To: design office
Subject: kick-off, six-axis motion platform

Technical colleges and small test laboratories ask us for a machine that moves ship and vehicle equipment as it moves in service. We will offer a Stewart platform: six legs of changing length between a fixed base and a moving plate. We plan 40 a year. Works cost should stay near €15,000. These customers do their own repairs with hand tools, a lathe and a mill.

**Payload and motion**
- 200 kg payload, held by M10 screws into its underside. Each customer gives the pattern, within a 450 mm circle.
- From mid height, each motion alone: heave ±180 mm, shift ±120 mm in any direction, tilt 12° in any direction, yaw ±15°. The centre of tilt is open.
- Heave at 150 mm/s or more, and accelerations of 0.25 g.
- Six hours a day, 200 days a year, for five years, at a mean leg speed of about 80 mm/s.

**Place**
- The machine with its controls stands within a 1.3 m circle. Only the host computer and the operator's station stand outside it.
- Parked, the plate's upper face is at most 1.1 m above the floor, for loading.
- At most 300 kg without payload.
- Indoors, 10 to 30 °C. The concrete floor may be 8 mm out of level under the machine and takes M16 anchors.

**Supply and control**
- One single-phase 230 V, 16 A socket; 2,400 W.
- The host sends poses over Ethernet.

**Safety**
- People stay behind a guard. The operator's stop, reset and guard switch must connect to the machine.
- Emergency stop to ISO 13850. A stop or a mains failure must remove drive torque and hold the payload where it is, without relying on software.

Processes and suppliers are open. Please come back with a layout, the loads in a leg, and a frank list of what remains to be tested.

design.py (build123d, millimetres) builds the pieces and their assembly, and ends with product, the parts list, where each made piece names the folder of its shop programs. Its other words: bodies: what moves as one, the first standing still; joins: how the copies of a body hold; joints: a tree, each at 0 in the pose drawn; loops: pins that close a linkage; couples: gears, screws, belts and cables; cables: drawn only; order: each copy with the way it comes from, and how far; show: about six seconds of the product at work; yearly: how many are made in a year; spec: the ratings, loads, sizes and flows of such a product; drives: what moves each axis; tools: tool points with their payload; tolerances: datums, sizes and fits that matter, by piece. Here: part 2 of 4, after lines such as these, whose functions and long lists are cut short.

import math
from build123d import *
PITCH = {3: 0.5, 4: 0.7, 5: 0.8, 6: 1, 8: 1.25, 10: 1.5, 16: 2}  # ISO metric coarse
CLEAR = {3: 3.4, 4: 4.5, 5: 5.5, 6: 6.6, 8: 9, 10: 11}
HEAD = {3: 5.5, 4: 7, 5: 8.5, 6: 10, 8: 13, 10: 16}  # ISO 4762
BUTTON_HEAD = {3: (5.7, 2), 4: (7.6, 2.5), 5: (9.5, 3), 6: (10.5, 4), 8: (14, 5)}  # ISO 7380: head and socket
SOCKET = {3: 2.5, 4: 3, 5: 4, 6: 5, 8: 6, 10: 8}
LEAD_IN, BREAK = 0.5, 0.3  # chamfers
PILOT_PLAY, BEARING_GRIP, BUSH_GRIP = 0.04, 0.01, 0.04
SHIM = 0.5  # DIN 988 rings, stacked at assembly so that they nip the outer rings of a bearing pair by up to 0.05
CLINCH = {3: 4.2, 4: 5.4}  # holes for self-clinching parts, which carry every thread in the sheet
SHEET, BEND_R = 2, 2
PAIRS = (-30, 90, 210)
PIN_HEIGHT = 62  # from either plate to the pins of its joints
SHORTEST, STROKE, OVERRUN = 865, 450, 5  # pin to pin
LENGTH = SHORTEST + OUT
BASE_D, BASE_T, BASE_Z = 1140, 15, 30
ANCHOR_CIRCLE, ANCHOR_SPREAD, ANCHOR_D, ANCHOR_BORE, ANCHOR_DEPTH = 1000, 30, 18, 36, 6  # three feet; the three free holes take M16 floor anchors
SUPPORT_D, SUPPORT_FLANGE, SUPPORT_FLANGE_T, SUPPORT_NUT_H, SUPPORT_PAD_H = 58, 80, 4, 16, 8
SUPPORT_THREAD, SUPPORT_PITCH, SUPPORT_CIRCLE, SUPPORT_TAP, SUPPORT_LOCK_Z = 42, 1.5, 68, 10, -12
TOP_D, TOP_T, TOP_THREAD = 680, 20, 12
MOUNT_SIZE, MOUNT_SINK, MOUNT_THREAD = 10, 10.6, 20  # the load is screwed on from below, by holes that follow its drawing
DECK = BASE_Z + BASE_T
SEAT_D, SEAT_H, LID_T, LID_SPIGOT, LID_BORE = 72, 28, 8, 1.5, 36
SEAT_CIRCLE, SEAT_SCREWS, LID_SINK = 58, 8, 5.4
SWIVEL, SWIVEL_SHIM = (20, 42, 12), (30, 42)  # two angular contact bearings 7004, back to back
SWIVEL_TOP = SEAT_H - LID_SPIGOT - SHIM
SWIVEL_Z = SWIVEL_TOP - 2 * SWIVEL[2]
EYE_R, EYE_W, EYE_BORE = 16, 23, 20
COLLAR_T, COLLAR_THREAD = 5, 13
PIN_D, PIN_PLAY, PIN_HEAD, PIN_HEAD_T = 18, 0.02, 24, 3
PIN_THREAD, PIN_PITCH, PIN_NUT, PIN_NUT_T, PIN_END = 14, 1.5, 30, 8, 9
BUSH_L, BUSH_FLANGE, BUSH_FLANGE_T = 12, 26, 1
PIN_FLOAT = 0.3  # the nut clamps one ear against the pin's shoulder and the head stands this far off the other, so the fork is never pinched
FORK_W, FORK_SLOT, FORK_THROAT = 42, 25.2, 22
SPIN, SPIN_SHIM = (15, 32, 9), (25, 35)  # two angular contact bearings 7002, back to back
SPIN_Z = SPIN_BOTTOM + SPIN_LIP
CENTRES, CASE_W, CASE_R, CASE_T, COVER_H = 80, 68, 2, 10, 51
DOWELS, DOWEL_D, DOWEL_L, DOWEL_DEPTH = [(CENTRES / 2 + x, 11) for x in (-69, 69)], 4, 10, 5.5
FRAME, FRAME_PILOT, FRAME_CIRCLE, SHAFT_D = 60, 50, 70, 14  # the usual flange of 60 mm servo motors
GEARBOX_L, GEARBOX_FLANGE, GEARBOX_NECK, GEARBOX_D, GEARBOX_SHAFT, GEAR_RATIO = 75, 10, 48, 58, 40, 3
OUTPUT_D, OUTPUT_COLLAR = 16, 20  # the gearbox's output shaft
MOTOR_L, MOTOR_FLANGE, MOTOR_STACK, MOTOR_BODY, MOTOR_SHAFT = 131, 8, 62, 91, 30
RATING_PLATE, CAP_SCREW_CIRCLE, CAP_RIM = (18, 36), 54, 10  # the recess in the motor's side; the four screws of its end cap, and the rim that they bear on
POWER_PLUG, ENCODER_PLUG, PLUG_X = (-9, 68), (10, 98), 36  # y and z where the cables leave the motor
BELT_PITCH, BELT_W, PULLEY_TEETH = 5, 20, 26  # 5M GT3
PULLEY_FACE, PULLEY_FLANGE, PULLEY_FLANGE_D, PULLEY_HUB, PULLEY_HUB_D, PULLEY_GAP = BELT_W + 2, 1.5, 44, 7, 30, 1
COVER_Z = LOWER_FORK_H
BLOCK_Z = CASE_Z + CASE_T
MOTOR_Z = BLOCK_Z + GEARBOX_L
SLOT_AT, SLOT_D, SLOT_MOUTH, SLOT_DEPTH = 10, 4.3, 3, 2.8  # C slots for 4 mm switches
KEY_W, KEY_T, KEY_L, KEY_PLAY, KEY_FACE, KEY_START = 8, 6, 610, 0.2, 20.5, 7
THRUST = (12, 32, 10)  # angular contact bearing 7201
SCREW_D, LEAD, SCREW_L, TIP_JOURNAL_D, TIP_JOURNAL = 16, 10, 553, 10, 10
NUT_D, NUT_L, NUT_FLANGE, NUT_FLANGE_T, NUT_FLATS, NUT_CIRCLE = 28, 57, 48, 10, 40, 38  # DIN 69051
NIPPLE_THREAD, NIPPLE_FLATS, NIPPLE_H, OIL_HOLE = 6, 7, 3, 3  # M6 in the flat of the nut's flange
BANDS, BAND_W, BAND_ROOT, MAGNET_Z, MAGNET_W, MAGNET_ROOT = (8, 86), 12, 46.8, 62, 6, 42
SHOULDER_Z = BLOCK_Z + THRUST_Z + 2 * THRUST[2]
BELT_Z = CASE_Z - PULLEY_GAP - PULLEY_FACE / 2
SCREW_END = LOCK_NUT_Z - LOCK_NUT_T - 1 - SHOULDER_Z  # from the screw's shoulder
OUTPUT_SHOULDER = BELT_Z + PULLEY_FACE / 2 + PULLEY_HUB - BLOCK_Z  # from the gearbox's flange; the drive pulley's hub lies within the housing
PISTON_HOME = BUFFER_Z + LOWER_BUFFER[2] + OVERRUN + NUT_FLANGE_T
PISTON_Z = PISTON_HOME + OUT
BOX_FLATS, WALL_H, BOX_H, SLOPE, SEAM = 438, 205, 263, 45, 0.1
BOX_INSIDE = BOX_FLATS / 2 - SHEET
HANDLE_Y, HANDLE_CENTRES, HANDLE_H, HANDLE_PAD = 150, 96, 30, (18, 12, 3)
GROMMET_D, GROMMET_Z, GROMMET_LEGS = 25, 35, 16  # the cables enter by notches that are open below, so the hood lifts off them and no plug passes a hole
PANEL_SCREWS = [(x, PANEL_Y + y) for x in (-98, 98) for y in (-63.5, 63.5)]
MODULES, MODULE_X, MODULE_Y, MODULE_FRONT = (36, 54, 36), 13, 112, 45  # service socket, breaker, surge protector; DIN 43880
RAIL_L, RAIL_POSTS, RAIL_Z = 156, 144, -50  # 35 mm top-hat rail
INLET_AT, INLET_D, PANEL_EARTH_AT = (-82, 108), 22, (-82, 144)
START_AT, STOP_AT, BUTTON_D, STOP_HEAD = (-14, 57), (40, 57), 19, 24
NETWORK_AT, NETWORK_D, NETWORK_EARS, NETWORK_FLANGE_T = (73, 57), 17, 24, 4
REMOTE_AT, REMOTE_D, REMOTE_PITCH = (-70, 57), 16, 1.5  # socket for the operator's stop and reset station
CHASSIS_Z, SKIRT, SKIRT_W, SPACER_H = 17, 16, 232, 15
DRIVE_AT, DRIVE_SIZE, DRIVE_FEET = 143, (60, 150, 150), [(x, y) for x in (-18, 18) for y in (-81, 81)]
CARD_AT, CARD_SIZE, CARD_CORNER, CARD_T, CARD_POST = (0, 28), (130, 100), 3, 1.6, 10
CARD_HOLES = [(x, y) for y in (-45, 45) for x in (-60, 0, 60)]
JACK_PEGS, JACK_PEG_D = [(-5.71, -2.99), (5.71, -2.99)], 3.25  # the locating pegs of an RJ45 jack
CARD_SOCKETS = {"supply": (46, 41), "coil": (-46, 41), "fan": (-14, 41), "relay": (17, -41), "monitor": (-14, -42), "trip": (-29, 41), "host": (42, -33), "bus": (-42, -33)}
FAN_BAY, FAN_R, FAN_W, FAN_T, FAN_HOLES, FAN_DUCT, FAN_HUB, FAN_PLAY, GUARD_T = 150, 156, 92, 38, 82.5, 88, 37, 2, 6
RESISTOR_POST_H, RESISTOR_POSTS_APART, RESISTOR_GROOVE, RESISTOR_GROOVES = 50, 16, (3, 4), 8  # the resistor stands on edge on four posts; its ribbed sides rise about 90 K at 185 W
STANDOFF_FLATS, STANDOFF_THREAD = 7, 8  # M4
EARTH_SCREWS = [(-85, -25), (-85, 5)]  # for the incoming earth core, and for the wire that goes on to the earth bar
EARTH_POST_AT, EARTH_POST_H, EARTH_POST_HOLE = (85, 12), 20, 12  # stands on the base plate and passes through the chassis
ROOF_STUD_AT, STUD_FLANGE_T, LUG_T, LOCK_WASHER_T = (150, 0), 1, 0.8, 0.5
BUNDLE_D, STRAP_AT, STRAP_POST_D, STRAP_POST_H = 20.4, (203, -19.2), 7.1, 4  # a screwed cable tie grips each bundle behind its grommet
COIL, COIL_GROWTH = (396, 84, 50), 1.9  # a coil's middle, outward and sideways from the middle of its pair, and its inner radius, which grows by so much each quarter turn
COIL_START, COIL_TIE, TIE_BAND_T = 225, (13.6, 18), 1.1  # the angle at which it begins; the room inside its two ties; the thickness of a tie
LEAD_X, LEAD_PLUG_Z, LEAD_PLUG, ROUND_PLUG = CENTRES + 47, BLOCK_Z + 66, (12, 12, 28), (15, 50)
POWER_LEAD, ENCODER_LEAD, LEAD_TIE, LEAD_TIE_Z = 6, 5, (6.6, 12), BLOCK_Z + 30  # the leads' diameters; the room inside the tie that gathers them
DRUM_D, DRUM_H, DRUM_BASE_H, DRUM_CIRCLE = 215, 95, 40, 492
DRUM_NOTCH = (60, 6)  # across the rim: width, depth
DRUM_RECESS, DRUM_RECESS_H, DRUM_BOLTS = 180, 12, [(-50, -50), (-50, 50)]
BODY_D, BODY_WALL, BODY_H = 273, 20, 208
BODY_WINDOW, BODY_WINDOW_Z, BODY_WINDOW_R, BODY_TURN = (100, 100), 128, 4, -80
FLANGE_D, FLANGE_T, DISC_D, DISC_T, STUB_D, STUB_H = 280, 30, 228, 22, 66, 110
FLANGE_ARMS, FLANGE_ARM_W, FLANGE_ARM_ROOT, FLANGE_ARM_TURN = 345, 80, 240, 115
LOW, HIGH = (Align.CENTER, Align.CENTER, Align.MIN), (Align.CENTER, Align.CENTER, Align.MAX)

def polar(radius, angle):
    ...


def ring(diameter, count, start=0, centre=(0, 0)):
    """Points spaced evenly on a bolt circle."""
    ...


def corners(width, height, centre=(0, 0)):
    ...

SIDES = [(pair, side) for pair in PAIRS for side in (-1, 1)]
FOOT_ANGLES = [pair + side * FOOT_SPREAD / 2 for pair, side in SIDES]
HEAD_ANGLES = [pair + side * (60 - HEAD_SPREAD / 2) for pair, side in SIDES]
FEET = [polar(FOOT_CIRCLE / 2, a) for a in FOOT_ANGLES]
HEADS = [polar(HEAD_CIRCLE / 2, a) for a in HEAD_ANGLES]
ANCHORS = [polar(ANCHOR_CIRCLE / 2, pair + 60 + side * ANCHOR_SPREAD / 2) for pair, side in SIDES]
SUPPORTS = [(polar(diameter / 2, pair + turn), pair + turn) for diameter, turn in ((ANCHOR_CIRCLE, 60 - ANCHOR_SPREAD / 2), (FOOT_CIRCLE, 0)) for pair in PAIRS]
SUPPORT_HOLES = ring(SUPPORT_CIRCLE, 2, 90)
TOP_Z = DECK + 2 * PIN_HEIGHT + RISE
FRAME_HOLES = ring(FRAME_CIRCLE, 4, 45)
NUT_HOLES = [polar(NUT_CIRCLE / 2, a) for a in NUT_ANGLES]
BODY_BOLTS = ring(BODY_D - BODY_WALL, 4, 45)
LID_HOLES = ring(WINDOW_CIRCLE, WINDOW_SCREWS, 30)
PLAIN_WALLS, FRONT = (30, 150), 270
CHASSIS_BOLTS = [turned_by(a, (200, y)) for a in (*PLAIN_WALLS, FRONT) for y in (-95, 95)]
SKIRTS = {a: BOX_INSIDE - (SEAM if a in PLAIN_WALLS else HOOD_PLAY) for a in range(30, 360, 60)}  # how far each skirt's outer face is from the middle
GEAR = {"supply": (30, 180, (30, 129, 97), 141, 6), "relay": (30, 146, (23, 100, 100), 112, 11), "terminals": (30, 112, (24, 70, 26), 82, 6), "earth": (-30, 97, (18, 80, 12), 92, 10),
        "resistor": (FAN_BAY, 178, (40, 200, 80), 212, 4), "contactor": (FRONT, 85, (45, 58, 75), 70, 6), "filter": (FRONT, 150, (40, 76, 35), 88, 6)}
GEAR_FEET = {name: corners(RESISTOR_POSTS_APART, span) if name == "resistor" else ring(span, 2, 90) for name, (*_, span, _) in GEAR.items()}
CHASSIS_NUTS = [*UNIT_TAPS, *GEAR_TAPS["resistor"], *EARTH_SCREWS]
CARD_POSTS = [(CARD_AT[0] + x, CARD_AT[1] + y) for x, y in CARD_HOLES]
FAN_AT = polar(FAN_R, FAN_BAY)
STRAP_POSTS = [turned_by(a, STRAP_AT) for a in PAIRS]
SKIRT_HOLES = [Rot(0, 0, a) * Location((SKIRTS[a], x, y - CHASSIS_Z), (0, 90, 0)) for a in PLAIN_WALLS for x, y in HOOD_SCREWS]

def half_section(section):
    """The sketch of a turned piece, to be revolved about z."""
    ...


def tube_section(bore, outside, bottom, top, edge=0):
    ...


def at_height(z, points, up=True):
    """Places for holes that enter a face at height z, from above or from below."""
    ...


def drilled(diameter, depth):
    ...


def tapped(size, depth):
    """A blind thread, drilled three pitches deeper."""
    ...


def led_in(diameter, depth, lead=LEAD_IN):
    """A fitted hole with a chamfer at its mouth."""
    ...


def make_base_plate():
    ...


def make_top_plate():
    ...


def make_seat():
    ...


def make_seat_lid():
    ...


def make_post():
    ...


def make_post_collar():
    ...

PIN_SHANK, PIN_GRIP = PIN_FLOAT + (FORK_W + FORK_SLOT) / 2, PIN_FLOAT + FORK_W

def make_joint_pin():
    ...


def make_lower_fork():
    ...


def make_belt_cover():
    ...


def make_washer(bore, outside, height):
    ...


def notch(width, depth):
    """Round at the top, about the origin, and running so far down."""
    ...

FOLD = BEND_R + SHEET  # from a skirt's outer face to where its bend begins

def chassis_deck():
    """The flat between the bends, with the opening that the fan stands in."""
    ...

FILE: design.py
def make_chassis():
    """An upturned six-sided pan, with its top face on z = 0."""
    with BuildPart() as skirt:
        with Locations((0, 0, -SKIRT)):
            Box(SHEET, SKIRT_W, SKIRT - FOLD, align=(Align.MAX, Align.CENTER, Align.MIN))
        revolve(skirt.faces().sort_by(Axis.Z)[-1], Axis((-FOLD, 0, -FOLD), (0, -1, 0)), 90)
    with BuildPart() as chassis:
        extrude(chassis_deck(), SHEET, dir=(0, 0, -1))
        with Locations(*[Rot(0, 0, a) * Pos(reach, 0) for a, reach in SKIRTS.items()]):
            add(skirt.part)
        with Locations(*SKIRT_HOLES, *at_height(0, CHASSIS_NUTS)):
            drilled(CLINCH[4], SHEET)
        with Locations(*CHASSIS_BOLTS):
            drilled(CLEAR[6], SHEET)
        with Locations(*CARD_POSTS):
            drilled(CLINCH[3], SHEET)
        with Locations(*STRAP_POSTS):
            drilled(STRAP_POST_D, SHEET)
        with Locations(EARTH_POST_AT):
            drilled(EARTH_POST_HOLE, SHEET)
    return chassis.part


def make_control_card():
    with BuildPart() as card:
        with BuildSketch():
            RectangleRounded(*CARD_SIZE, CARD_CORNER)
        extrude(amount=CARD_T)
        with Locations(*at_height(CARD_T, CARD_HOLES)):
            drilled(3.2, CARD_T)
        with Locations(CARD_SOCKETS["host"], CARD_SOCKETS["bus"]), Locations(*at_height(CARD_T, JACK_PEGS)):
            drilled(JACK_PEG_D, CARD_T)
    return card.part


# ================================================================ Test load
def make_drum_base():
    with BuildPart() as base:
        revolve(half_section([(0, 0), (DRUM_D, 0, 1), (DRUM_D, DRUM_BASE_H, LEAD_IN), (0, DRUM_BASE_H)]), Axis.Z)
        with Locations(*at_height(0, DRUM_BOLTS, up=False)):
            tapped(MOUNT_SIZE, MOUNT_THREAD)
    return base.part


def make_load_drum():
    floor = DRUM_H - DRUM_RECESS_H
    with BuildPart() as drum:
        revolve(half_section([(0, 0), (DRUM_D, 0, LEAD_IN), (DRUM_D, DRUM_H, 1), (DRUM_RECESS, DRUM_H, 1), (DRUM_RECESS, floor), (0, floor)]), Axis.Z)
        with Locations((0, 0, DRUM_H)):
            Box(DRUM_D, *DRUM_NOTCH, align=HIGH, mode=Mode.SUBTRACT)
    return drum.part


def make_load_body():
    """A hollow housing with a window, a flange with two tapered arms, and a stub shaft."""
    bore, flange, disc = BODY_D - 2 * BODY_WALL, BODY_H + FLANGE_T, BODY_H + FLANGE_T + DISC_T
    with BuildPart() as body:
        revolve(half_section([(0, BODY_H), (bore, BODY_H), (bore, 0), (BODY_D, 0, 1), (BODY_D, BODY_H), (FLANGE_D, BODY_H, 1), (FLANGE_D, flange, 1), (DISC_D, flange), (DISC_D, disc, 1), (STUB_D, disc),
                              (STUB_D, disc + STUB_H, 2), (0, disc + STUB_H)]), Axis.Z)
        with BuildSketch(Plane.XY.offset(BODY_H)) as arms:
            half = [(FLANGE_ARMS / 2, -FLANGE_ARM_W / 2), (FLANGE_ARMS / 2, FLANGE_ARM_W / 2), (0, FLANGE_ARM_ROOT / 2)]
            Polygon(*half, *[(-x, -y) for x, y in half], align=None, rotation=FLANGE_ARM_TURN)
            fillet(arms.vertices(), 10)
        extrude(amount=FLANGE_T)
        with BuildSketch(Plane.YZ):
            with Locations((0, BODY_WINDOW_Z)):
                RectangleRounded(*BODY_WINDOW, BODY_WINDOW_R)
        extrude(amount=BODY_D, mode=Mode.SUBTRACT)
        with Locations(*at_height(0, BODY_BOLTS, up=False)):
            tapped(MOUNT_SIZE, MOUNT_THREAD)
    return body.part


# ================================================================ Standard parts
def hex_socket(flats, top, depth):
    with BuildPart() as socket:
        with BuildSketch(Plane.XY.offset(top)):
            RegularPolygon(flats / 2, 6, major_radius=False)
        extrude(amount=-depth)
    return socket.part


def make_cap_screw(size, length):
    """ISO 4762."""
    with BuildPart() as screw:
        revolve(half_section([(0, -length), (size, -length, min(0.12 * size, 0.6)), (size, 0), (HEAD[size], 0), (HEAD[size], size, 0.1 * size), (0, size)]), Axis.Z)
        add(hex_socket(SOCKET[size], size, 0.55 * size), mode=Mode.SUBTRACT)
    return screw.part


def make_button_screw(size, length):
    """ISO 7380."""
    (head, socket), height = BUTTON_HEAD[size], 0.55 * size
    with BuildPart() as screw:
        revolve(half_section([(0, -length), (size, -length, 0.12 * size), (size, 0), (head, 0), (head, 0.15 * height), (0.9 * head, 0.4 * height), (0.7 * head, 0.75 * height), (0.42 * head, height), (0, height)]), Axis.Z)
        add(hex_socket(socket, height, 0.6 * height), mode=Mode.SUBTRACT)
    return screw.part


def make_countersunk_screw(size, length):
    """ISO 10642."""
    with BuildPart() as screw:
        revolve(half_section([(0, -length), (size, -length, 0.1 * size), (size, -0.62 * size), (2.24 * size, 0), (0, 0)]), Axis.Z)
        add(hex_socket(4, 0, 2.6), mode=Mode.SUBTRACT)
    return screw.part


def make_set_screw(size, length):
    """ISO 4026."""
    with BuildPart() as screw:
        revolve(half_section([(0, -length), (size, -length, 0.12 * size), (size, 0), (0, 0)]), Axis.Z)
        add(hex_socket(size / 2, 0, 0.4 * length), mode=Mode.SUBTRACT)
    return screw.part


def make_vent_plug():
    with BuildPart() as plug:
        add(make_set_screw(5, 6))
        Hole(0.75)
    return plug.part


def make_hex_nut(size, flats, height):
    with BuildPart() as nut:
        with BuildSketch():
            RegularPolygon(flats / 2, 6, major_radius=False)
        extrude(amount=height)
        revolve(half_section(tube_section(size, 1.16 * flats, 0, height)[:1] + [(1.16 * flats, 0, min(0.06 * flats, 0.3 * height)), (1.16 * flats, height, min(0.06 * flats, 0.3 * height)), (size, height)]), Axis.Z, mode=Mode.INTERSECT)
    return nut.part


def make_round_nut(size, outside, height):
    """Slotted round nut, GB/T 812."""
    with BuildPart() as nut:
        revolve(half_section([(size, 0), (outside, 0, BREAK), (outside, height, 1.2), (size, height)]), Axis.Z)
        with PolarLocations(outside / 2, 4, 45):
            Box(4, 4, height, align=LOW, mode=Mode.SUBTRACT)
    return nut.part


def make_clinch_nut():
    """M4; its body lies on z = 0 and its knurled shank in the sheet below."""
    with BuildPart() as nut:
        revolve(half_section([(4, -0.9), (CLINCH[4], -0.9), (CLINCH[4], 0), (7.9, 0), (7.9, 2), (4, 2)]), Axis.Z)
    return nut.part


def make_weld_stud():
    """ISO 13918 PT, M4 x 10."""
    with BuildPart() as stud:
        revolve(half_section([(0, 0), (5.5, 0), (5.5, STUD_FLANGE_T), (4, STUD_FLANGE_T), (4, 10, 0.4), (0, 10)]), Axis.Z)
    return stud.part


def make_shim(bore, outside):
    """DIN 988, in the middle of its limits."""
    return make_washer(bore + 0.15, outside - 0.2, SHIM)


def make_dowel():
    with BuildPart() as dowel:
        Cylinder(DOWEL_D / 2, DOWEL_L, align=LOW)
        chamfer(dowel.edges().filter_by(GeomType.CIRCLE), 0.4)
    return dowel.part


def make_parallel_key(size, length):
    """DIN 6885 A, lying along z with its seat on x = 0."""
    with BuildPart() as key:
        with BuildSketch(Plane.YZ):
            SlotOverall(length, size, rotation=90)
        extrude(amount=size)
    return key.part


def raceway(shoulder, width, play):
    """The corners of the groove in an inner ring, or with some play those of the balls in it."""
    return [(shoulder + play, 0.3 * width + play), (shoulder - 0.2 * width + play, 0.42 * width + play), (shoulder - 0.2 * width + play, 0.58 * width - play), (shoulder + play, 0.7 * width - play)]


def make_inner_ring(bore, outside, width):
    shoulder = bore + 0.32 * (outside - bore)
    with BuildPart() as inner:
        revolve(half_section([(bore, 0), (shoulder, 0), *raceway(shoulder, width, 0), (shoulder, width), (bore, width)]), Axis.Z)
    return inner.part


def make_outer_ring(bore, outside, width):
    """The outer ring of a ball bearing, with its balls and seals as one body."""
    seal, shoulder, play = outside - 0.3 * (outside - bore), bore + 0.32 * (outside - bore), 0.1
    with BuildPart() as outer:
        revolve(half_section([(shoulder + play, 0.3), (seal, 0.3), (seal, 0), (outside, 0), (outside, width), (seal, width), (seal, width - 0.3), (shoulder + play, width - 0.3), *raceway(shoulder, width, play)[::-1]]), Axis.Z)
    return outer.part


def make_pin_bush():
    bore, inside = PIN_D + 0.02, BUSH_FLANGE_T - BUSH_L
    with BuildPart() as bush:
        revolve(half_section([(bore, inside), (EYE_BORE + BUSH_GRIP, inside, BREAK), (EYE_BORE + BUSH_GRIP, 0), (BUSH_FLANGE, 0), (BUSH_FLANGE, BUSH_FLANGE_T), (bore, BUSH_FLANGE_T, BREAK)]), Axis.Z)
    return bush.part


def make_lip_seal(shaft, outside, width):
    with BuildPart() as seal:
        revolve(half_section([(shaft + 1.5, 0), (outside, 0, BREAK), (outside, width), (outside - 2, width), (outside - 2, 2), (shaft + 3.5, 2), (shaft + 3, width - 0.5), (shaft, width - 1), (shaft, width - 2)]), Axis.Z)
    return seal.part


def make_split_band(bore, outside, width):
    """A strip that lies in a groove of the piston, open where the guide key passes."""
    with BuildPart() as band:
        revolve(half_section(tube_section(bore, outside, 0, width)), Axis.Z)
        Box(outside, KEY_W + 1, width, align=(Align.MIN, Align.CENTER, Align.MIN), mode=Mode.SUBTRACT)
    return band.part


SWITCH_SCREW = 8


def make_limit_switch():
    with BuildPart() as switch:
        Cylinder(2.1, 24)
        Box(SLOT_DEPTH, SLOT_MOUTH - 0.2, 24, align=(Align.MIN, Align.CENTER, Align.CENTER))
        with Locations(Location((SLOT_DEPTH, 0, SWITCH_SCREW), (0, 90, 0))):
            drilled(2, 2 * SLOT_DEPTH)
    return switch.part


SCREW_KEY, GEAR_KEY = (4, 16, 2.5), (5, 20, 3)  # width, length, depth in the shaft


def make_ball_screw():
    """Its shoulder lies on z = 0, and its driven end has no step. The ball thread is drawn at its major diameter"""
    with BuildPart() as screw:
        revolve(half_section([(0, SCREW_END), (THRUST[0], SCREW_END, LEAD_IN), (THRUST[0], 0), (SCREW_D, 0, BREAK), (SCREW_D, SCREW_L, BREAK), (TIP_JOURNAL_D - 0.02, SCREW_L),
                              (TIP_JOURNAL_D - 0.02, SCREW_L + TIP_JOURNAL, LEAD_IN), (0, SCREW_L + TIP_JOURNAL)]), Axis.Z)
        with Locations((THRUST[0] / 2 - SCREW_KEY[2], 0, BELT_Z - SHOULDER_Z)):
            add(make_parallel_key(*SCREW_KEY[:2]), mode=Mode.SUBTRACT)
        with Locations((0, 0, SCREW_L + TIP_JOURNAL)):
            tapped(5, 13)
    return screw.part


NIPPLE = Location((-NUT_FLATS / 2, 0, -NUT_FLANGE_T / 2), (0, -90, 0))


def make_ball_nut():
    with BuildPart() as nut:
        revolve(half_section([(SCREW_D + 0.4, -NUT_FLANGE_T), (NUT_FLANGE, -NUT_FLANGE_T), (NUT_FLANGE, 0), (NUT_D - 0.02, 0), (NUT_D - 0.02, NUT_L - NUT_FLANGE_T, 0.8), (SCREW_D + 0.4, NUT_L - NUT_FLANGE_T)]), Axis.Z)
        Box(NUT_FLATS, 2 * NUT_FLANGE, 3 * NUT_L, mode=Mode.INTERSECT)
        with Locations(*NUT_HOLES):
            drilled(CLEAR[5], NUT_FLANGE_T)
        with Locations(NIPPLE):
            drilled(6, NIPPLE_THREAD + 1)
            drilled(OIL_HOLE, NUT_FLATS / 2)
    return nut.part


def make_grease_nipple():
    """DIN 3405 A, with a funnel for a pointed nozzle."""
    with BuildPart() as nipple:
        with BuildSketch():
            RegularPolygon(NIPPLE_FLATS / 2, 6, major_radius=False)
        extrude(amount=NIPPLE_H)
        Cylinder(3, NIPPLE_THREAD, align=HIGH)
        with Locations((0, 0, NIPPLE_H)):
            Cone(0.75, 2.75, 2, align=HIGH, mode=Mode.SUBTRACT)
            drilled(1.5, NIPPLE_H + NIPPLE_THREAD)
    return nipple.part


PITCH_R = PULLEY_TEETH * BELT_PITCH / (2 * math.pi)
BELT_LAND, BELT_BACK = 0.572, 1.168  # inside and outside the pitch line
BELT_TOOTH = [(-1.55, 0), (-1.3, 1.1), (-0.6, 1.94), (0.6, 1.94), (1.3, 1.1), (1.55, 0)]  # along the belt, depth
BELT_TEETH = round(2 * CENTRES / BELT_PITCH) + PULLEY_TEETH


def pulley_profile():
    with BuildSketch() as profile:
        Circle(PITCH_R - BELT_LAND)
        with PolarLocations(PITCH_R - BELT_LAND, PULLEY_TEETH, 90 + 180 / PULLEY_TEETH):
            SlotOverall(4.32, 3.25, mode=Mode.SUBTRACT)
    return profile.sketch


def keyed_bore(bore, key, depth):
    """The keyway lies toward +x."""
    width, _, sunk = key
    led_in(bore, depth)
    Box(bore / 2 - sunk + width + 0.3, width, depth, align=(Align.MIN, Align.CENTER, Align.MAX), mode=Mode.SUBTRACT)


def make_screw_pulley():
    """The belt's middle lies on z = 0; the two flanges guide it."""
    with BuildPart() as pulley:
        extrude(pulley_profile(), PULLEY_FACE / 2, both=True)
        with Locations(*[(0, 0, side * (PULLEY_FACE + PULLEY_FLANGE) / 2) for side in (-1, 1)]):
            Cylinder(PULLEY_FLANGE_D / 2, PULLEY_FLANGE)
        with Locations((0, 0, PULLEY_FACE / 2 + PULLEY_FLANGE)):
            keyed_bore(THRUST[0], SCREW_KEY, PULLEY_FACE + 2 * PULLEY_FLANGE)
    return pulley.part


SET_SCREW_Z = (PULLEY_FACE + PULLEY_HUB) / 2


def make_drive_pulley():
    """The belt's middle lies on z = 0. It has no flanges, so that the belt slides on."""
    with BuildPart() as pulley:
        extrude(pulley_profile(), PULLEY_FACE / 2, both=True)
        with Locations((0, 0, PULLEY_FACE / 2 + PULLEY_HUB)):
            Cylinder(PULLEY_HUB_D / 2, PULLEY_HUB, align=HIGH)
            keyed_bore(OUTPUT_D, GEAR_KEY, PULLEY_FACE + PULLEY_HUB)
        with Locations(Location((0, PULLEY_HUB_D / 2, SET_SCREW_Z), (-90, 0, 0))):
            drilled(5, PULLEY_HUB_D / 2)
    return pulley.part


def belt_point(along, out):
    """The point so far along the belt, clockwise from the top of the screw's pulley, and so far outside the pitch line."""
    lap, along = divmod(along, CENTRES + math.pi * PITCH_R)
    turn = max(along - CENTRES, 0) / PITCH_R
    x, y = min(along, CENTRES) + (PITCH_R + out) * math.sin(turn), (PITCH_R + out) * math.cos(turn)
    return (CENTRES - x, -y) if lap else (x, y)


def make_belt():
    with BuildPart() as belt:
        with BuildSketch():
            with Locations((CENTRES / 2, 0)):
                SlotCenterToCenter(CENTRES, 2 * (PITCH_R + BELT_BACK))
            Polygon(*[belt_point((k + 0.5) * BELT_PITCH + u, 0.02 - BELT_LAND - depth) for k in range(BELT_TEETH) for u, depth in BELT_TOOTH][::-1], align=None, mode=Mode.SUBTRACT)
        extrude(amount=BELT_W / 2, both=True)
    return belt.part


HUB_X, HUB_SEAT, HUB_Z = 11.5, 4, GEARBOX_L - 10  # the screw that clamps the motor's shaft


def make_gearbox_case():
    """Its output flange lies on z = 0."""
    with BuildPart() as case:
        with BuildSketch(Plane.XY, Plane.XY.offset(GEARBOX_L - GEARBOX_FLANGE - 4)):
            RectangleRounded(FRAME, FRAME, 5)
        extrude(amount=GEARBOX_FLANGE)
        with BuildSketch(Plane.XY.offset(GEARBOX_L)):
            RectangleRounded(FRAME, FRAME, 5)
        extrude(amount=-GEARBOX_FLANGE)
        revolve(half_section([(0, -3), (FRAME_PILOT, -3, LEAD_IN), (FRAME_PILOT, 0), (GEARBOX_D, 0), (GEARBOX_D, 21), (GEARBOX_D - 2, 22), (GEARBOX_D, 23), (GEARBOX_D, GEARBOX_NECK - 1), (GEARBOX_D - 2, GEARBOX_NECK),
                              (GEARBOX_D, GEARBOX_NECK + 1), (GEARBOX_D, GEARBOX_L), (0, GEARBOX_L)]), Axis.Z)
        revolve(half_section([(0, -3), (OUTPUT_COLLAR + 0.1, -3), (OUTPUT_COLLAR + 0.1, 19), (46, 19), (46, 43), (28.1, 43), (28.1, HUB_Z - 7), (38, HUB_Z - 7), (38, GEARBOX_L - 4),
                              (FRAME_PILOT, GEARBOX_L - 4), (FRAME_PILOT, GEARBOX_L), (0, GEARBOX_L)]), Axis.Z, mode=Mode.SUBTRACT)
        with Locations(*at_height(GEARBOX_FLANGE, FRAME_HOLES)):
            drilled(5, GEARBOX_FLANGE)
        with Locations(*at_height(GEARBOX_L, FRAME_HOLES)):
            drilled(5, GEARBOX_FLANGE + 4)
        with Locations(Location((HUB_X, FRAME / 2, HUB_Z), (-90, 0, 0))):  # the way in to the clamping screw
            drilled(8, FRAME / 2)
    return case.part


def make_gearbox_output():
    """The planet carrier with the output shaft."""
    with BuildPart() as output:
        revolve(half_section([(0, -GEARBOX_SHAFT), (OUTPUT_D, -GEARBOX_SHAFT, LEAD_IN), (OUTPUT_D, OUTPUT_SHOULDER), (OUTPUT_COLLAR, OUTPUT_SHOULDER), (OUTPUT_COLLAR, 19.1), (44, 19.1), (44, 41), (13, 41), (13, 27), (0, 27)]), Axis.Z)
        with Locations((OUTPUT_D / 2 - GEAR_KEY[2], 0, BELT_Z - BLOCK_Z)):
            add(make_parallel_key(*GEAR_KEY[:2]), mode=Mode.SUBTRACT)
    return output.part


def make_gearbox_input():
    """The sun pinion with its clamping hub."""
    with BuildPart() as sun:
        revolve(half_section([(0, 27.5), (12.5, 27.5), (12.5, 41.5), (28, 41.5), (28, HUB_Z - 6), (34, HUB_Z - 6), (34, GEARBOX_L - 5), (SHAFT_D, GEARBOX_L - 5, LEAD_IN),
                              (SHAFT_D, GEARBOX_L - MOTOR_SHAFT - 1), (0, GEARBOX_L - MOTOR_SHAFT - 1)]), Axis.Z)
        with Locations((0, 0, GEARBOX_L)):
            Box(20, 1, MOTOR_SHAFT - 4, align=(Align.MIN, Align.CENTER, Align.MAX), mode=Mode.SUBTRACT)
        with Locations(Location((HUB_X, 20, HUB_Z), (-90, 0, 0))):
            drilled(7.5, 20 - HUB_SEAT)
            drilled(CLEAR[4], 20)
            drilled(4, 40)
    return sun.part


def motor_profile():
    with BuildSketch() as profile:
        Rectangle(FRAME, FRAME)
        chamfer(profile.vertices(), 10)
        with Locations(*FRAME_HOLES):
            Circle(5.5, mode=Mode.SUBTRACT)
        with PolarLocations(FRAME / 2, 4), Locations((0, -12), (0, 12)):  # grooves along each face
            Rectangle(2.4, 3, mode=Mode.SUBTRACT)
    return profile.sketch


def make_motor_stator():
    """Flange and wound frame; the flange's face lies on z = 0."""
    with BuildPart() as stator:
        with BuildSketch():
            RectangleRounded(FRAME, FRAME, 5)
        extrude(amount=MOTOR_FLANGE)
        chamfer(stator.faces().sort_by(Axis.Z)[0].edges(), 0.8)
        extrude(motor_profile(), MOTOR_STACK, dir=(0, 0, 1))
        Cylinder((FRAME_PILOT - 0.02) / 2, 3, align=HIGH)
        revolve(half_section([(0, -3), (15.1, -3), (15.1, 12), (31, 12), (31, MOTOR_STACK), (0, MOTOR_STACK)]), Axis.Z, mode=Mode.SUBTRACT)
        with Locations(*at_height(MOTOR_FLANGE, FRAME_HOLES)):
            drilled(CLEAR[5], MOTOR_FLANGE)
        with BuildSketch(Plane.YZ.offset(FRAME / 2)):
            with Locations((0, (MOTOR_FLANGE + MOTOR_STACK) / 2)):
                RectangleRounded(*RATING_PLATE, 1)
        extrude(amount=-0.4, mode=Mode.SUBTRACT)
    return stator.part


def pan_head(diameter):
    """The head of a small cross-recessed screw in a bought unit."""
    with BuildPart() as head:
        revolve(half_section([(0, 0), (diameter, 0), (diameter, 0.4 * diameter, 0.1 * diameter), (0, 0.4 * diameter)]), Axis.Z)
        with Locations((0, 0, 0.4 * diameter)), PolarLocations(0, 2, 0, 180):
            Box(0.6 * diameter, 0.15 * diameter, 0.5 * diameter, mode=Mode.SUBTRACT)
    return head.part


def make_motor_brake():
    """The rear shield with the brake, and the plug for power and brake."""
    with BuildPart() as brake:
        extrude(motor_profile().moved(Pos(0, 0, MOTOR_STACK)), MOTOR_BODY - MOTOR_STACK, dir=(0, 0, 1))
        with Locations((FRAME / 2, *POWER_PLUG)):
            Box(12, 17, 20, align=(Align.MIN, Align.CENTER, Align.MIN))
        fillet(brake.faces().sort_by(Axis.X)[-1].edges(), 2)
        with Locations(Plane(brake.faces().sort_by(Axis.X)[-1].center(), x_dir=(0, 0, 1), z_dir=(1, 0, 0))), Locations((-5, 0), (5, 0)):
            add(pan_head(4))
        revolve(half_section([(0, MOTOR_STACK), (12.1, MOTOR_STACK), (12.1, 73.9), (43, 73.9), (43, 77.1), (12.1, 77.1), (12.1, MOTOR_BODY), (0, MOTOR_BODY)]), Axis.Z, mode=Mode.SUBTRACT)
    return brake.part


def make_motor_encoder():
    """The end cap over the encoder, with its plug."""
    with BuildPart() as cap:
        with BuildSketch(Plane.XY.offset(MOTOR_BODY)) as profile:
            Rectangle(FRAME - 1, FRAME - 1)
            chamfer(profile.vertices(), 17)
            fillet(profile.vertices(), 8)
        extrude(amount=MOTOR_L - MOTOR_BODY)
        fillet(cap.faces().sort_by(Axis.Z)[-1].edges(), 3)
        with BuildSketch(Plane.XY.offset(MOTOR_BODY + CAP_RIM)):  # a scallop for each screw, and flutes in the sides
            with PolarLocations(CAP_SCREW_CIRCLE / 2 + 2, 4, 45):
                SlotCenterToCenter(4, 7)
            with PolarLocations(FRAME / 2, 3, 90, 270), Locations((0, -5), (0, 5)):
                Circle(1.5)
        extrude(amount=MOTOR_L, mode=Mode.SUBTRACT)
        with Locations(*at_height(MOTOR_BODY + CAP_RIM, ring(CAP_SCREW_CIRCLE, 4, 45))):
            add(pan_head(5))
        with Locations((FRAME / 2 - 6, *ENCODER_PLUG)):
            Box(18, 15, 22, align=(Align.MIN, Align.CENTER, Align.MIN))
        fillet(cap.faces().sort_by(Axis.X)[-1].edges(), 2)
        with Locations(Plane(cap.faces().sort_by(Axis.X)[-1].center(), x_dir=(0, 0, 1), z_dir=(1, 0, 0))), Locations((-6, 0), (6, 0)):
            add(pan_head(4))
        with Locations((0, 0, MOTOR_L)):
            drilled(34, 0.5)
        with Locations((0, 0, MOTOR_BODY)):
            Cylinder(18, 16, align=LOW, mode=Mode.SUBTRACT)
    return cap.part


def make_motor_rotor():
    """Shaft with magnet stack, brake disc and code disc."""
    with BuildPart() as rotor:
        revolve(half_section([(0, -MOTOR_SHAFT), (SHAFT_D, -MOTOR_SHAFT, LEAD_IN), (SHAFT_D, -4), (15, -4), (15, 14), (30, 14), (30, MOTOR_STACK - 3), (12, MOTOR_STACK - 3), (12, 74), (42, 74), (42, 77), (12, 77),
                              (12, 100), (32, 100), (32, 101), (0, 101)]), Axis.Z)
    return rotor.part


FOOT_PAD, FOOT_TOP = 12, 70  # a foot adjusts 11 down and 13 up


def make_levelling_foot():
    with BuildPart() as foot:
        revolve(half_section([(0, 0), (80, 0, 1), (80, 5), (30, FOOT_PAD - 1), (16, FOOT_PAD - 1), (16, FOOT_TOP, 1.2), (0, FOOT_TOP)]), Axis.Z)
    return foot.part


JACK_LOCK = Location((SUPPORT_D / 2, 0, SUPPORT_LOCK_Z), (0, 90, 0))


def make_jack_nut():
    """The upper part of a levelling jack; its flange lies on z = 0."""
    with BuildPart() as nut:
        revolve(half_section([(SUPPORT_THREAD, -SUPPORT_NUT_H), (SUPPORT_D, -SUPPORT_NUT_H, 1), (SUPPORT_D, -SUPPORT_FLANGE_T), (SUPPORT_FLANGE, -SUPPORT_FLANGE_T, LEAD_IN), (SUPPORT_FLANGE, 0), (SUPPORT_THREAD, 0)]), Axis.Z)
        with Locations(*SUPPORT_HOLES):
            drilled(CLEAR[5], SUPPORT_FLANGE_T)
        with Locations(JACK_LOCK):
            drilled(5, SUPPORT_D / 2)
    return nut.part

def make_jack_pad():
    """The hollow screw of a levelling jack, with holes for a tommy bar."""
    top = SUPPORT_PAD_H + SUPPORT_NUT_H
    with BuildPart() as pad:
        revolve(half_section([(ANCHOR_D, 0), (SUPPORT_D, 0, 1), (SUPPORT_D, SUPPORT_PAD_H, LEAD_IN), (SUPPORT_THREAD, SUPPORT_PAD_H), (SUPPORT_THREAD, top, 1), (ANCHOR_D, top)]), Axis.Z)
        with PolarLocations(SUPPORT_D / 2, 6), Locations(Location((0, 0, SUPPORT_PAD_H / 2), (0, 90, 0))):
            drilled(5, 10)
    return pad.part


def make_handle():
    half = HANDLE_CENTRES / 2
    with BuildPart() as handle:
        with BuildSketch(Plane.XZ) as bow:
            Polygon((half + 5, 0), (half + 5, 9), (half - 9, HANDLE_H), (9 - half, HANDLE_H), (-half - 5, 9), (-half - 5, 0), (5 - half, 0), (5 - half, 9), (13 - half, HANDLE_H - 7), (half - 13, HANDLE_H - 7), (half - 5, 9), (half - 5, 0), align=None)
            fillet(bow.vertices().filter_by_position(Axis.Y, 1, HANDLE_H), 5)
        extrude(amount=4, both=True)
        with BuildSketch():  # the feet
            with Locations((-half - 2, 0), (half + 2, 0)):
                SlotOverall(*HANDLE_PAD[:2])
        extrude(amount=HANDLE_PAD[2])
        with Locations(*at_height(0, [(-half, 0), (half, 0)], up=False)):
            drilled(4, 8)
    return handle.part


def make_grommet():
    """A length of channel strip, bent round the top of a notch."""
    with BuildPart() as grommet:
        for z in (-SHEET, SHEET):
            extrude(notch(GROMMET_D + 6, GROMMET_LEGS).moved(Pos(0, 0, z)), SHEET, dir=(0, 0, 1))
        extrude(notch(GROMMET_D, GROMMET_LEGS), SHEET, dir=(0, 0, 1))
        extrude(notch(GROMMET_D - 6, GROMMET_Z), 3 * SHEET, both=True, mode=Mode.SUBTRACT)
    return grommet.part


def make_standoff(size, flats, length):
    with BuildPart() as standoff:
        with BuildSketch():
            RegularPolygon(flats / 2, 6, major_radius=False)
        extrude(amount=length)
        with Locations(*at_height(length, [(0, 0)]), *at_height(0, [(0, 0)], up=False)):
            drilled(size, 10)
    return standoff.part


def make_rail():
    """EN 60715, 35 x 7.5; the front of its web lies on z = 0."""
    with BuildPart() as rail:
        with BuildSketch(Plane.YZ):
            side = [(13.5, -1), (13.5, 5.5), (17.5, 5.5), (17.5, 6.5), (12.5, 6.5), (12.5, 0)]
            Polygon(*side, *[(-y, z) for y, z in side[::-1]], align=None)
        extrude(amount=RAIL_L / 2, both=True)
        with Locations((-RAIL_POSTS / 2, 0), (RAIL_POSTS / 2, 0)):
            drilled(CLEAR[4], 1)
    return rail.part


MODULE_H, MODULE_NOSE, BREAKER_NOSE = 82, 8, 13


def rail_module(width, nose=MODULE_NOSE):
    """The case of a DIN 43880 module, with its hooks behind the rail; the panel's back lies on z = 0."""
    back = RAIL_Z + 6.5
    with BuildPart() as module:
        with BuildSketch(Plane.YZ):
            side = [(17.5, back), (17.5, back - 1), (16, back - 1), (16, back - 4), (MODULE_H / 2, back - 4), (MODULE_H / 2, -4), (MODULE_FRONT / 2, -1), (MODULE_FRONT / 2, nose)]
            Polygon(*side, *[(-y, z) for y, z in side[::-1]], align=None)
        extrude(amount=width / 2, both=True)
        chamfer(module.faces().sort_by(Axis.Z)[-1].edges(), 0.6)
    return module.part


def make_service_socket():
    with BuildPart() as socket:
        add(rail_module(MODULES[0]))
        with Locations(*at_height(MODULE_NOSE, [(-6.5, 11), (6.5, 11), (0, -2), (-7, -13), (7, -13)])):
            Box(2, 7, 8, align=HIGH, mode=Mode.SUBTRACT)
    return socket.part


def make_breaker():
    with BuildPart() as breaker:
        add(rail_module(MODULES[1], BREAKER_NOSE))
        with Locations((-8, -9, BREAKER_NOSE)):
            Box(32, 14, 3, align=HIGH, mode=Mode.SUBTRACT)
        with Locations((-8, 0, BREAKER_NOSE), (10, 0, BREAKER_NOSE)):  # seams between the two poles and the residual-current block
            Box(0.5, MODULE_FRONT, 1, mode=Mode.SUBTRACT)
        with Locations((19, 8, BREAKER_NOSE)):  # test button
            Box(8, 6, 1.5, align=LOW)
    return breaker.part


def make_breaker_lever():
    """The toggles of the two poles, and the bar that ties them."""
    with BuildPart() as lever:
        with Locations((-8, -7, BREAKER_NOSE - 3)), GridLocations(17, 0, 2, 1):
            Box(13, 8, 9, align=LOW)
        fillet(lever.edges().group_by(Axis.Z)[-1], 1.5)
        with Locations((-8, -7, BREAKER_NOSE + 2.5)):
            Box(17, 4, 3)
    return lever.part


def make_surge_protector():
    return rail_module(MODULES[2])


def panel_fitting(size, flange, height, behind):
    """A round fitting with its flange on z = 0 and its thread through the panel."""
    with BuildPart() as fitting:
        revolve(half_section([(0, -behind), (size - 2, -behind), (size - 2, -12), (size, -12), (size, 0), (flange, 0), (flange, height, 0.8), (0, height)]), Axis.Z)
    return fitting.part


def make_push_button():
    with BuildPart() as button:
        add(panel_fitting(BUTTON_D, 22, 2, 32))
        with Locations((0, 0, 2)):
            Cylinder(7, 2, align=LOW)
    return button.part


def make_stop_button():
    with BuildPart() as button:
        add(panel_fitting(BUTTON_D, 22, 2, 32))
        revolve(half_section([(0, 2), (14, 2), (14, 7), (STOP_HEAD, 7), (STOP_HEAD, 14), (0, 14)]), Axis.Z)
        fillet(button.faces().sort_by(Axis.Z)[-1].edges(), 4)
    return button.part


def make_remote_socket():
    """M12, A-coded, 8 poles, IEC 61076-2-101. Its contacts are female, so nothing that touches it can bridge the stop loop."""
    with BuildPart() as socket:
        revolve(half_section([(0, -14), (REMOTE_D - 2, -14), (REMOTE_D - 2, -8), (REMOTE_D, -8), (REMOTE_D, 0), (20, 0), (20, 3, LEAD_IN), (15, 3), (15, 11, LEAD_IN), (12, 11), (12, 3), (8.2, 3), (8.2, 11), (0, 11)]), Axis.Z)
        with Locations(*at_height(11, [(0, 0), *ring(5.5, 7, 270)])):
            drilled(0.9, 7)
        with Locations((0, 4.1, 11)):  # the key
            Box(1.6, 2, 8, align=HIGH, mode=Mode.SUBTRACT)
    return socket.part


def make_network_socket():
    with BuildPart() as socket:
        with BuildSketch():
            Circle(NETWORK_D / 2 + 1.5)
            SlotCenterToCenter(NETWORK_EARS, 8, rotation=90)
        extrude(amount=NETWORK_FLANGE_T)
        Cylinder(NETWORK_D / 2, 30, align=HIGH)
        with Locations((0, 0, NETWORK_FLANGE_T)):
            Box(11.8, 8.2, NETWORK_FLANGE_T + 10, align=HIGH, mode=Mode.SUBTRACT)
        with Locations(*at_height(NETWORK_FLANGE_T, ring(NETWORK_EARS, 2, 90))):
            drilled(3, NETWORK_FLANGE_T)
    return socket.part


def make_network_plug():
    with BuildPart() as plug:
        with Locations((0, 0, -10)):
            Box(11.7, 8.1, 22, align=LOW)
        with Locations((0, 0, 12)):
            Cone(4, 3.2, 14, align=LOW)
    return plug.part


def make_mains_inlet():
    with BuildPart() as inlet:
        add(panel_fitting(INLET_D, 28, 3, 22))
        with Locations((0, 0, 3)):
            Cylinder(INLET_D / 2, 9, align=LOW)
    return inlet.part


def make_mains_coupler():
    with BuildPart() as coupler:
        revolve(half_section([(INLET_D, 3), (27, 3, 1), (27, 18, 1), (22, 18), (22, 40), (15, 48), (15, 58), (0, 58), (0, 12), (INLET_D, 12)]), Axis.Z)
        with PolarLocations(13.5, 24):  # the coupling ring's knurl
            Box(1, 1.4, 18, align=LOW, mode=Mode.SUBTRACT)
        with Locations((0, 0, 54)):  # the cord clamp, with its two screws
            Box(26, 6, 7)
        with Locations(*[Location((x, 3, 54), (-90, 0, 0)) for x in (-10, 10)]):
            add(pan_head(5))
    return coupler.part


def make_mains_plug():
    """It lies on its side, with the lead at x = 0."""
    with BuildPart() as plug:
        with BuildSketch():
            Polygon((0, -6), (18, -7), (30, -18), (48, -18), (48, 18), (30, 18), (18, 7), (0, 6), align=None)
        extrude(amount=20)
        with Locations((48, -7, 6), (48, 7, 6), (48, 0, 15)):
            Box(18, 1.5, 6, align=(Align.MIN, Align.CENTER, Align.CENTER))
    return plug.part


SOCKET_H = 10
# Sockets on top of a drive: x, y, width
DRIVE_SOCKETS = {"motor": (10, 54, 22), "encoder": (10, 31, 16), "limits": (10, 11, 18), "mains": (-17, -63, 22), "chopper": (-17, -44, 12), "link in": (-17, -29, 14), "link out": (-17, -13, 14),
                 "logic": (-17, 2, 10), "safety": (-17, 18, 18), "monitor": (-17, 33, 8), "bus in": (-17, 47, 16), "bus out": (-17, 65, 16)}


def make_servo_drive():
    depth, width, height = DRIVE_SIZE
    with BuildPart() as drive:
        Box(depth, width, height, align=LOW)
        Box(depth, width + 22, SHEET, align=LOW)
        with Locations((depth / 2, 0, SHEET)), GridLocations(0, 12, 1, 12):  # heat sink
            Box(24, 8, height, align=LOW, mode=Mode.SUBTRACT)
        for x, y, size in DRIVE_SOCKETS.values():
            with Locations(*{(x, y, height), (x, -y if x > 0 else y, height)}):
                Box(14, size, SOCKET_H, align=LOW)
        with Locations(*at_height(SHEET, DRIVE_FEET)):
            drilled(CLEAR[4] + 0.5, SHEET)
    return drive.part


def make_switchgear(name):
    """A unit on the chassis: its case with a foot at each end, and a row of terminals on top."""
    _, _, (depth, width, height), span, ways = GEAR[name]
    with BuildPart() as unit:
        Box(depth, width, height, align=LOW)
        chamfer(unit.faces().sort_by(Axis.Z)[-1].edges(), 2)
        Box(depth - 8, span + 10, SHEET, align=LOW)
        with Locations((0, 0, height)), GridLocations(0, (width - 16) / (ways - 1), 1, ways):
            Box(10, 4.5, 5, align=LOW)
        with Locations(*at_height(SHEET, GEAR_FEET[name])):
            drilled(CLEAR[4] + 0.5, SHEET)
    return unit.part


def make_braking_resistor():
    (depth, width, height), (deep, wide) = GEAR["resistor"][2], RESISTOR_GROOVE
    with BuildPart() as resistor:
        add(make_switchgear("resistor"))
        with BuildSketch(Plane.XZ):
            with Locations((0, height / 2)), GridLocations(depth, 2 * wide, 2, RESISTOR_GROOVES):
                Rectangle(2 * deep, wide)
        extrude(amount=width / 2, both=True, mode=Mode.SUBTRACT)
    return resistor.part


def make_earth_lug():
    with BuildPart() as lug:
        Cylinder(4.5, LUG_T, align=LOW)
        with Locations((5, 0, 0)):
            Box(11, 4, 4, align=(Align.MIN, Align.CENTER, Align.MIN))
        Box(6, 4, LUG_T, align=(Align.MIN, Align.CENTER, Align.MIN))
        Hole(2.15)
    return lug.part


STRAP_W, STRAP_T, STRAP_HEAD, STRAP_HOLE, STRAP_EYE_T = 3.6, 1.2, (8.8, 4.4, 6.4), 4.4, 1.8


def make_cable_tie():
    """Drawn shut round a bundle that runs along x; its screw eye lies on z = 0."""
    radius, outward = BUNDLE_D / 2, (Align.CENTER, Align.MIN, Align.MIN)
    with BuildPart() as tie:
        with BuildSketch(Plane.YZ):
            with Locations((-STRAP_AT[1], GROMMET_Z - CHASSIS_Z - STRAP_POST_H)):
                Circle(radius + STRAP_T)
                Rectangle(radius + STRAP_T, radius + STRAP_T, align=Align.MAX)
                Circle(radius, mode=Mode.SUBTRACT)
                Rectangle(radius, radius, align=Align.MAX, mode=Mode.SUBTRACT)
        extrude(amount=STRAP_W / 2, both=True)
        Cylinder(STRAP_HOLE, STRAP_EYE_T, align=LOW)
        Box(1.4 * STRAP_HOLE, STRAP_HOLE + 1, STRAP_EYE_T, align=outward)
        with Locations((0, STRAP_HOLE + 0.1, 0)):  # the ratchet head
            Box(*STRAP_HEAD, align=outward)
        Hole(STRAP_HOLE / 2)
    return tie.part


def make_plain_tie(width, height, corner):
    """Drawn shut round cables that run along y."""
    with BuildPart() as tie:
        with BuildSketch(Plane.XZ):
            RectangleRounded(width + 2 * TIE_BAND_T, height + 2 * TIE_BAND_T, corner + TIE_BAND_T)
            RectangleRounded(width, height, corner, mode=Mode.SUBTRACT)
        extrude(amount=STRAP_W / 2, both=True)
        with Locations((0, 0, height / 2)):  # the ratchet head
            Box(6, 6, 4.5, align=LOW)
    return tie.part


def make_lead_connector():
    """Plug and socket, mated, with the latch on the outer side."""
    width, depth, length = LEAD_PLUG
    with BuildPart() as connector:
        Box(width, depth, length / 2, align=LOW)
        Box(width - 2, depth - 2, length, align=LOW)
        with Locations((width / 2, 0, length / 2)):
            Box(4, 4, length / 2)
        Hole(POWER_LEAD / 2)
    return connector.part


def make_encoder_connector():
    """Plug and socket, mated, with a fluted coupling ring between them."""
    diameter, length = ROUND_PLUG
    half = [(ENCODER_LEAD, 0), (9, 0), (9, 6), (12, 9), (12, length / 2 - 5), (diameter, length / 2 - 5, LEAD_IN)]
    with BuildPart() as connector:
        revolve(half_section([*half, *[(d, length - z, *edge) for d, z, *edge in half[::-1]]]), Axis.Z)
        with PolarLocations(diameter / 2, 12):
            Box(0.8, 1.2, length, align=LOW, mode=Mode.SUBTRACT)
    return connector.part


def make_stud_standoff(length):
    """M4, with a stud below z = 0 and a thread in its top."""
    neck = 1.5 * PITCH[4]
    with BuildPart() as standoff:
        with BuildSketch():
            RegularPolygon(STANDOFF_FLATS / 2, 6, major_radius=False, rotation=30)
        extrude(amount=length)
        revolve(half_section([(0, -STANDOFF_THREAD), (4, -STANDOFF_THREAD, 0.4), (4, -neck), (3.1, -neck), (3.1, 0), (0, 0)]), Axis.Z)
        with Locations((0, 0, length)):
            drilled(4, STANDOFF_THREAD)
    return standoff.part


def make_fan_frame():
    with BuildPart() as frame:
        with BuildSketch():
            RectangleRounded(FAN_W, FAN_W, 4)
            Circle(FAN_DUCT / 2, mode=Mode.SUBTRACT)
            with Locations(*corners(FAN_HOLES, FAN_HOLES)):
                Circle(2.15, mode=Mode.SUBTRACT)
        extrude(amount=FAN_T)
        Cylinder(FAN_HUB / 2, 3, align=LOW)
        with PolarLocations(FAN_DUCT / 4 + 0.5, 3):
            Box(FAN_DUCT / 2, 3, 3, align=LOW)
    return frame.part


def make_fan_rotor():
    with BuildPart() as rotor:
        with Locations((0, 0, 3)):
            Cylinder(FAN_HUB / 2, FAN_T - 4, align=LOW)
        with Locations((0, 0, FAN_T / 2 + 1.5)), PolarLocations((FAN_HUB + FAN_DUCT) / 4 - 2, 7):
            Box((FAN_DUCT - FAN_HUB) / 2, 1, FAN_T - 4, rotation=(30, 0, 0))
    return rotor.part


def make_fan_guard():
    """The grille that holds the filter mat, which isn't drawn"""
    with BuildPart() as guard:
        with BuildSketch():
            RectangleRounded(FAN_W, FAN_W, 4)
            for diameter in range(FAN_DUCT, 20, -14):
                Circle(diameter / 2, mode=Mode.SUBTRACT)
                Circle(diameter / 2 - 5.5)
            with PolarLocations(0, 2, 0, 180):
                Rectangle(FAN_W, 2)
            with Locations(*corners(FAN_HOLES, FAN_HOLES)):
                Circle(CLEAR[4] / 2, mode=Mode.SUBTRACT)
        extrude(amount=GUARD_T)
    return guard.part


# ================================================================ Where everything stands
UP = Vector(0, 0, 1)
FLIP = Rot(180, 0, 0)
LOWER_PINS = [Vector(x, y, DECK + PIN_HEIGHT) for x, y in FEET]
UPPER_PINS = [Vector(x, y, TOP_Z - PIN_HEIGHT) for x, y in HEADS]
ALONG = [(b - a).normalized() for a, b in zip(LOWER_PINS, UPPER_PINS)]
ACROSS = [UP.cross(way).normalized() for way in ALONG]  # the pins' axes
LEGS = [Plane(at, x_dir=across.cross(way), z_dir=way).location for at, way, across in zip(LOWER_PINS, ALONG, ACROSS)]  # each motor hangs under its leaning leg
FORKS = [leg * Pos(0, 0, LENGTH) for leg in LEGS]
GEARBOXES = [leg * Pos(CENTRES, 0, BLOCK_Z) for leg in LEGS]
MOTORS = [leg * Pos(CENTRES, 0, MOTOR_Z) for leg in LEGS]
PISTONS = [leg * Pos(0, 0, PISTON_Z) for leg in LEGS]
SEATS = [Pos(x, y, DECK) * Rot(0, 0, a) for (x, y), a in zip(FEET, FOOT_ANGLES)] + [Pos(x, y, TOP_Z) * Rot(0, 0, a) * FLIP for (x, y), a in zip(HEADS, HEAD_ANGLES)]
POSTS = [Plane(seat.position, x_dir=across.cross(UP), z_dir=UP * (1 if k < 6 else -1)).location for k, (seat, across) in enumerate(zip(SEATS, 2 * ACROSS))]
# The lower nuts face outward and the upper ones inward
PIN_WAYS = [across * (side * (-1 if k < 6 else 1)) for k, (across, (_, side)) in enumerate(zip(2 * ACROSS, 2 * SIDES))]
PINS = [Plane(at - way * (FORK_W / 2 + PIN_FLOAT), x_dir=along, z_dir=way).location for at, way, along in zip(LOWER_PINS + UPPER_PINS, PIN_WAYS, 2 * ALONG)]
# Each fork is turned so that its wide bore faces the pin's head
FORK_PLACES = [frame * Rot(0, 0, 180 if way.dot(across) > 0 else 0) for frame, way, across in zip(LEGS + FORKS, PIN_WAYS, 2 * ACROSS)]
# Side of the barrel, and height. A switch senses the magnet from about 4 off, so each lies beyond its end of the stroke and trips 1 into the overrun
SWITCHES = [(-1, PISTON_HOME + MAGNET_Z + MAGNET_W / 2 - OVERRUN), (1, PISTON_HOME + MAGNET_Z + MAGNET_W / 2 + STROKE + OVERRUN)]
TOP = Pos(0, 0, TOP_Z + TOP_T)
LOAD = TOP * Rot(0, 0, BODY_TURN)
CHASSIS = Pos(0, 0, DECK + CHASSIS_Z)
ROOF = Pos(0, 0, DECK + BOX_H)
DRIVES = [CHASSIS * Rot(0, 0, a) * Pos(DRIVE_AT, 0, 0) for a in PAIRS]
UNITS = {name: CHASSIS * Rot(0, 0, a) * Pos(r, 0, RESISTOR_POST_H if name == "resistor" else 0) for name, (a, r, *_) in GEAR.items()}
FAN = Pos(*FAN_AT, DECK) * Rot(0, 0, FAN_BAY)
CARD = CHASSIS * Pos(*CARD_AT, CARD_POST)
JACKS = [Pos(*at, 0) * Rot(0, 0, a) for at, a in SUPPORTS]
# Each coil is tied where its third and seventh quarter turns end, and again at the fifth and ninth
COIL_TIES = [Pos(0, 0, DECK) * Rot(0, 0, pair) * Pos(COIL[0], side * COIL[1], 0) * Rot(0, 0, side * (COIL_START + 90 * step)) * Pos(COIL[2] + COIL_GROWTH * (step + 2), 0, 0) for pair, side in SIDES for step in (3, 5)]
STRAPS = [CHASSIS * Rot(0, 0, a) * Pos(*STRAP_AT, STRAP_POST_H) for a in PAIRS]
MAINS_PLUG = Pos(-281, -267, DECK) * Rot(0, 0, 192)


def wall_at(angle):
    x, y = polar(1, angle)
    return Plane((BOX_INSIDE * x, BOX_INSIDE * y, DECK), x_dir=(-y, x, 0), z_dir=(x, y, 0)).location


PANEL = wall_at(FRONT) * Pos(0, 0, SHEET)
MODULE_PLACES = [PANEL * Pos(MODULE_X - sum(MODULES) / 2 + sum(MODULES[:k]) + width / 2, MODULE_Y, 0) for k, width in enumerate(MODULES)]
ROOF_STUD = ROOF * Pos(*ROOF_STUD_AT, -SHEET) * FLIP * Rot(0, 0, -90)
# Earth lugs: two on the chassis, then those of base plate, hood and front panel
LUGS = [CHASSIS * Pos(*EARTH_SCREWS[0], 0) * Rot(0, 0, -60), CHASSIS * Pos(*EARTH_SCREWS[1], 0) * Rot(0, 0, 60), Pos(*EARTH_POST_AT, DECK + EARTH_POST_H) * Rot(0, 0, 120),
        ROOF_STUD * Pos(0, 0, STUD_FLANGE_T), PANEL * Pos(*PANEL_EARTH_AT, 0) * FLIP]
# The clinch nuts of each sheet, on its hidden side
CLINCHED = {"Chassis-1": [CHASSIS * hole * Pos(0, 0, -SHEET) * FLIP for hole in (*at_height(0, CHASSIS_NUTS), *SKIRT_HOLES)],
            "Front wall-1": [wall_at(FRONT) * hole for hole in at_height(0, PANEL_SCREWS, up=False)],
            "Box roof-1": [ROOF * hole for hole in at_height(-SHEET, LID_HOLES, up=False)]}


def each(frames, places, piece):
    """A copy of the piece at every place in every frame."""
    return [frame * place * piece for frame in frames for place in places]


def z_at(*heights):
    return [Pos(0, 0, z) for z in heights]


if __name__ == "__main__":
    here = [Location()]
    m4_button, m4_cap, m5x16, m6_sunk, m8x30 = make_button_screw(4, 8), make_cap_screw(4, 8), make_cap_screw(5, 16), make_countersunk_screw(6, 16), make_cap_screw(8, 30)
    m5x20, m4x10_button, m3_button = make_cap_screw(5, 20), make_button_screw(4, 10), make_button_screw(3, 6)
    swivel_rings, spin_rings, thrust_rings = z_at(SWIVEL_Z, SWIVEL_Z + SWIVEL[2]), z_at(SPIN_Z, SPIN_Z + SPIN[2]), z_at(SHOULDER_Z - 2 * THRUST[2], SHOULDER_Z - THRUST[2])
    assembly = Compound(children=[
        Pos(0, 0, BASE_Z) * make_base_plate(),  # Base plate-1
        *each(here, at_height(0, ANCHORS[1::2]), make_levelling_foot()),  # Levelling foot
        *each(here, at_height(BASE_Z - 8, ANCHORS[1::2]), make_hex_nut(16, 24, 8)),  # Foot thin nut
        *each(here, at_height(DECK - ANCHOR_DEPTH, ANCHORS[1::2]), make_washer(17, 30, 3)),  # Foot washer
        *each(here, at_height(DECK - ANCHOR_DEPTH + 3, ANCHORS[1::2]), make_hex_nut(16, 24, 14.8)),  # Foot nut
        *each(JACKS, z_at(BASE_Z), make_jack_nut()),  # Jack nut
        *each(JACKS, here, make_jack_pad()),  # Jack pad
        *each(JACKS, [Pos(0, 0, BASE_Z) * JACK_LOCK], make_set_screw(5, 8)),  # Jack lock screw
        *each(JACKS, at_height(BASE_Z - SUPPORT_FLANGE_T, SUPPORT_HOLES, up=False), make_cap_screw(5, 12)),  # Jack screw
        Pos(0, 0, TOP_Z) * make_top_plate(),  # Top plate-1
        *each(SEATS, here, make_seat()),  # Seat
        *each(SEATS, z_at(SEAT_H), make_seat_lid()),  # Seat lid
        *each(SEATS, at_height(SEAT_H + LID_T - LID_SINK, ring(SEAT_CIRCLE, SEAT_SCREWS)), make_cap_screw(5, 40)),  # Seat screw
        *each(SEATS, swivel_rings, make_outer_ring(*SWIVEL)),  # Swivel bearing outer ring
        *each(SEATS, swivel_rings, make_inner_ring(*SWIVEL)),  # Swivel bearing inner ring
        *each(SEATS, z_at(SWIVEL_TOP), make_shim(*SWIVEL_SHIM)),  # Swivel shim
        *each(POSTS, here, make_post()),  # Post
        *each(POSTS, [Pos(0, 0, SWIVEL_Z) * FLIP], make_post_collar()),  # Post collar
        *each(POSTS, [Pos(0, 0, SWIVEL_Z - COLLAR_T + 0.03) * FLIP], m6_sunk),  # Post screw, thread lock
        *each(POSTS, [Location((0, side * EYE_W / 2, PIN_HEIGHT), (-90 * side, 0, 0)) for side in (-1, 1)], make_pin_bush()),  # Pin bush
        *each(PINS, here, make_joint_pin()),  # Joint pin
        *each(PINS, z_at(PIN_GRIP), make_round_nut(PIN_THREAD, PIN_NUT, PIN_NUT_T)),  # Pin nut, thread lock
        *each(FORK_PLACES[:6], here, make_lower_fork()),  # Lower fork
        *each(LEGS, z_at(COVER_Z), make_belt_cover()),  # Belt cover
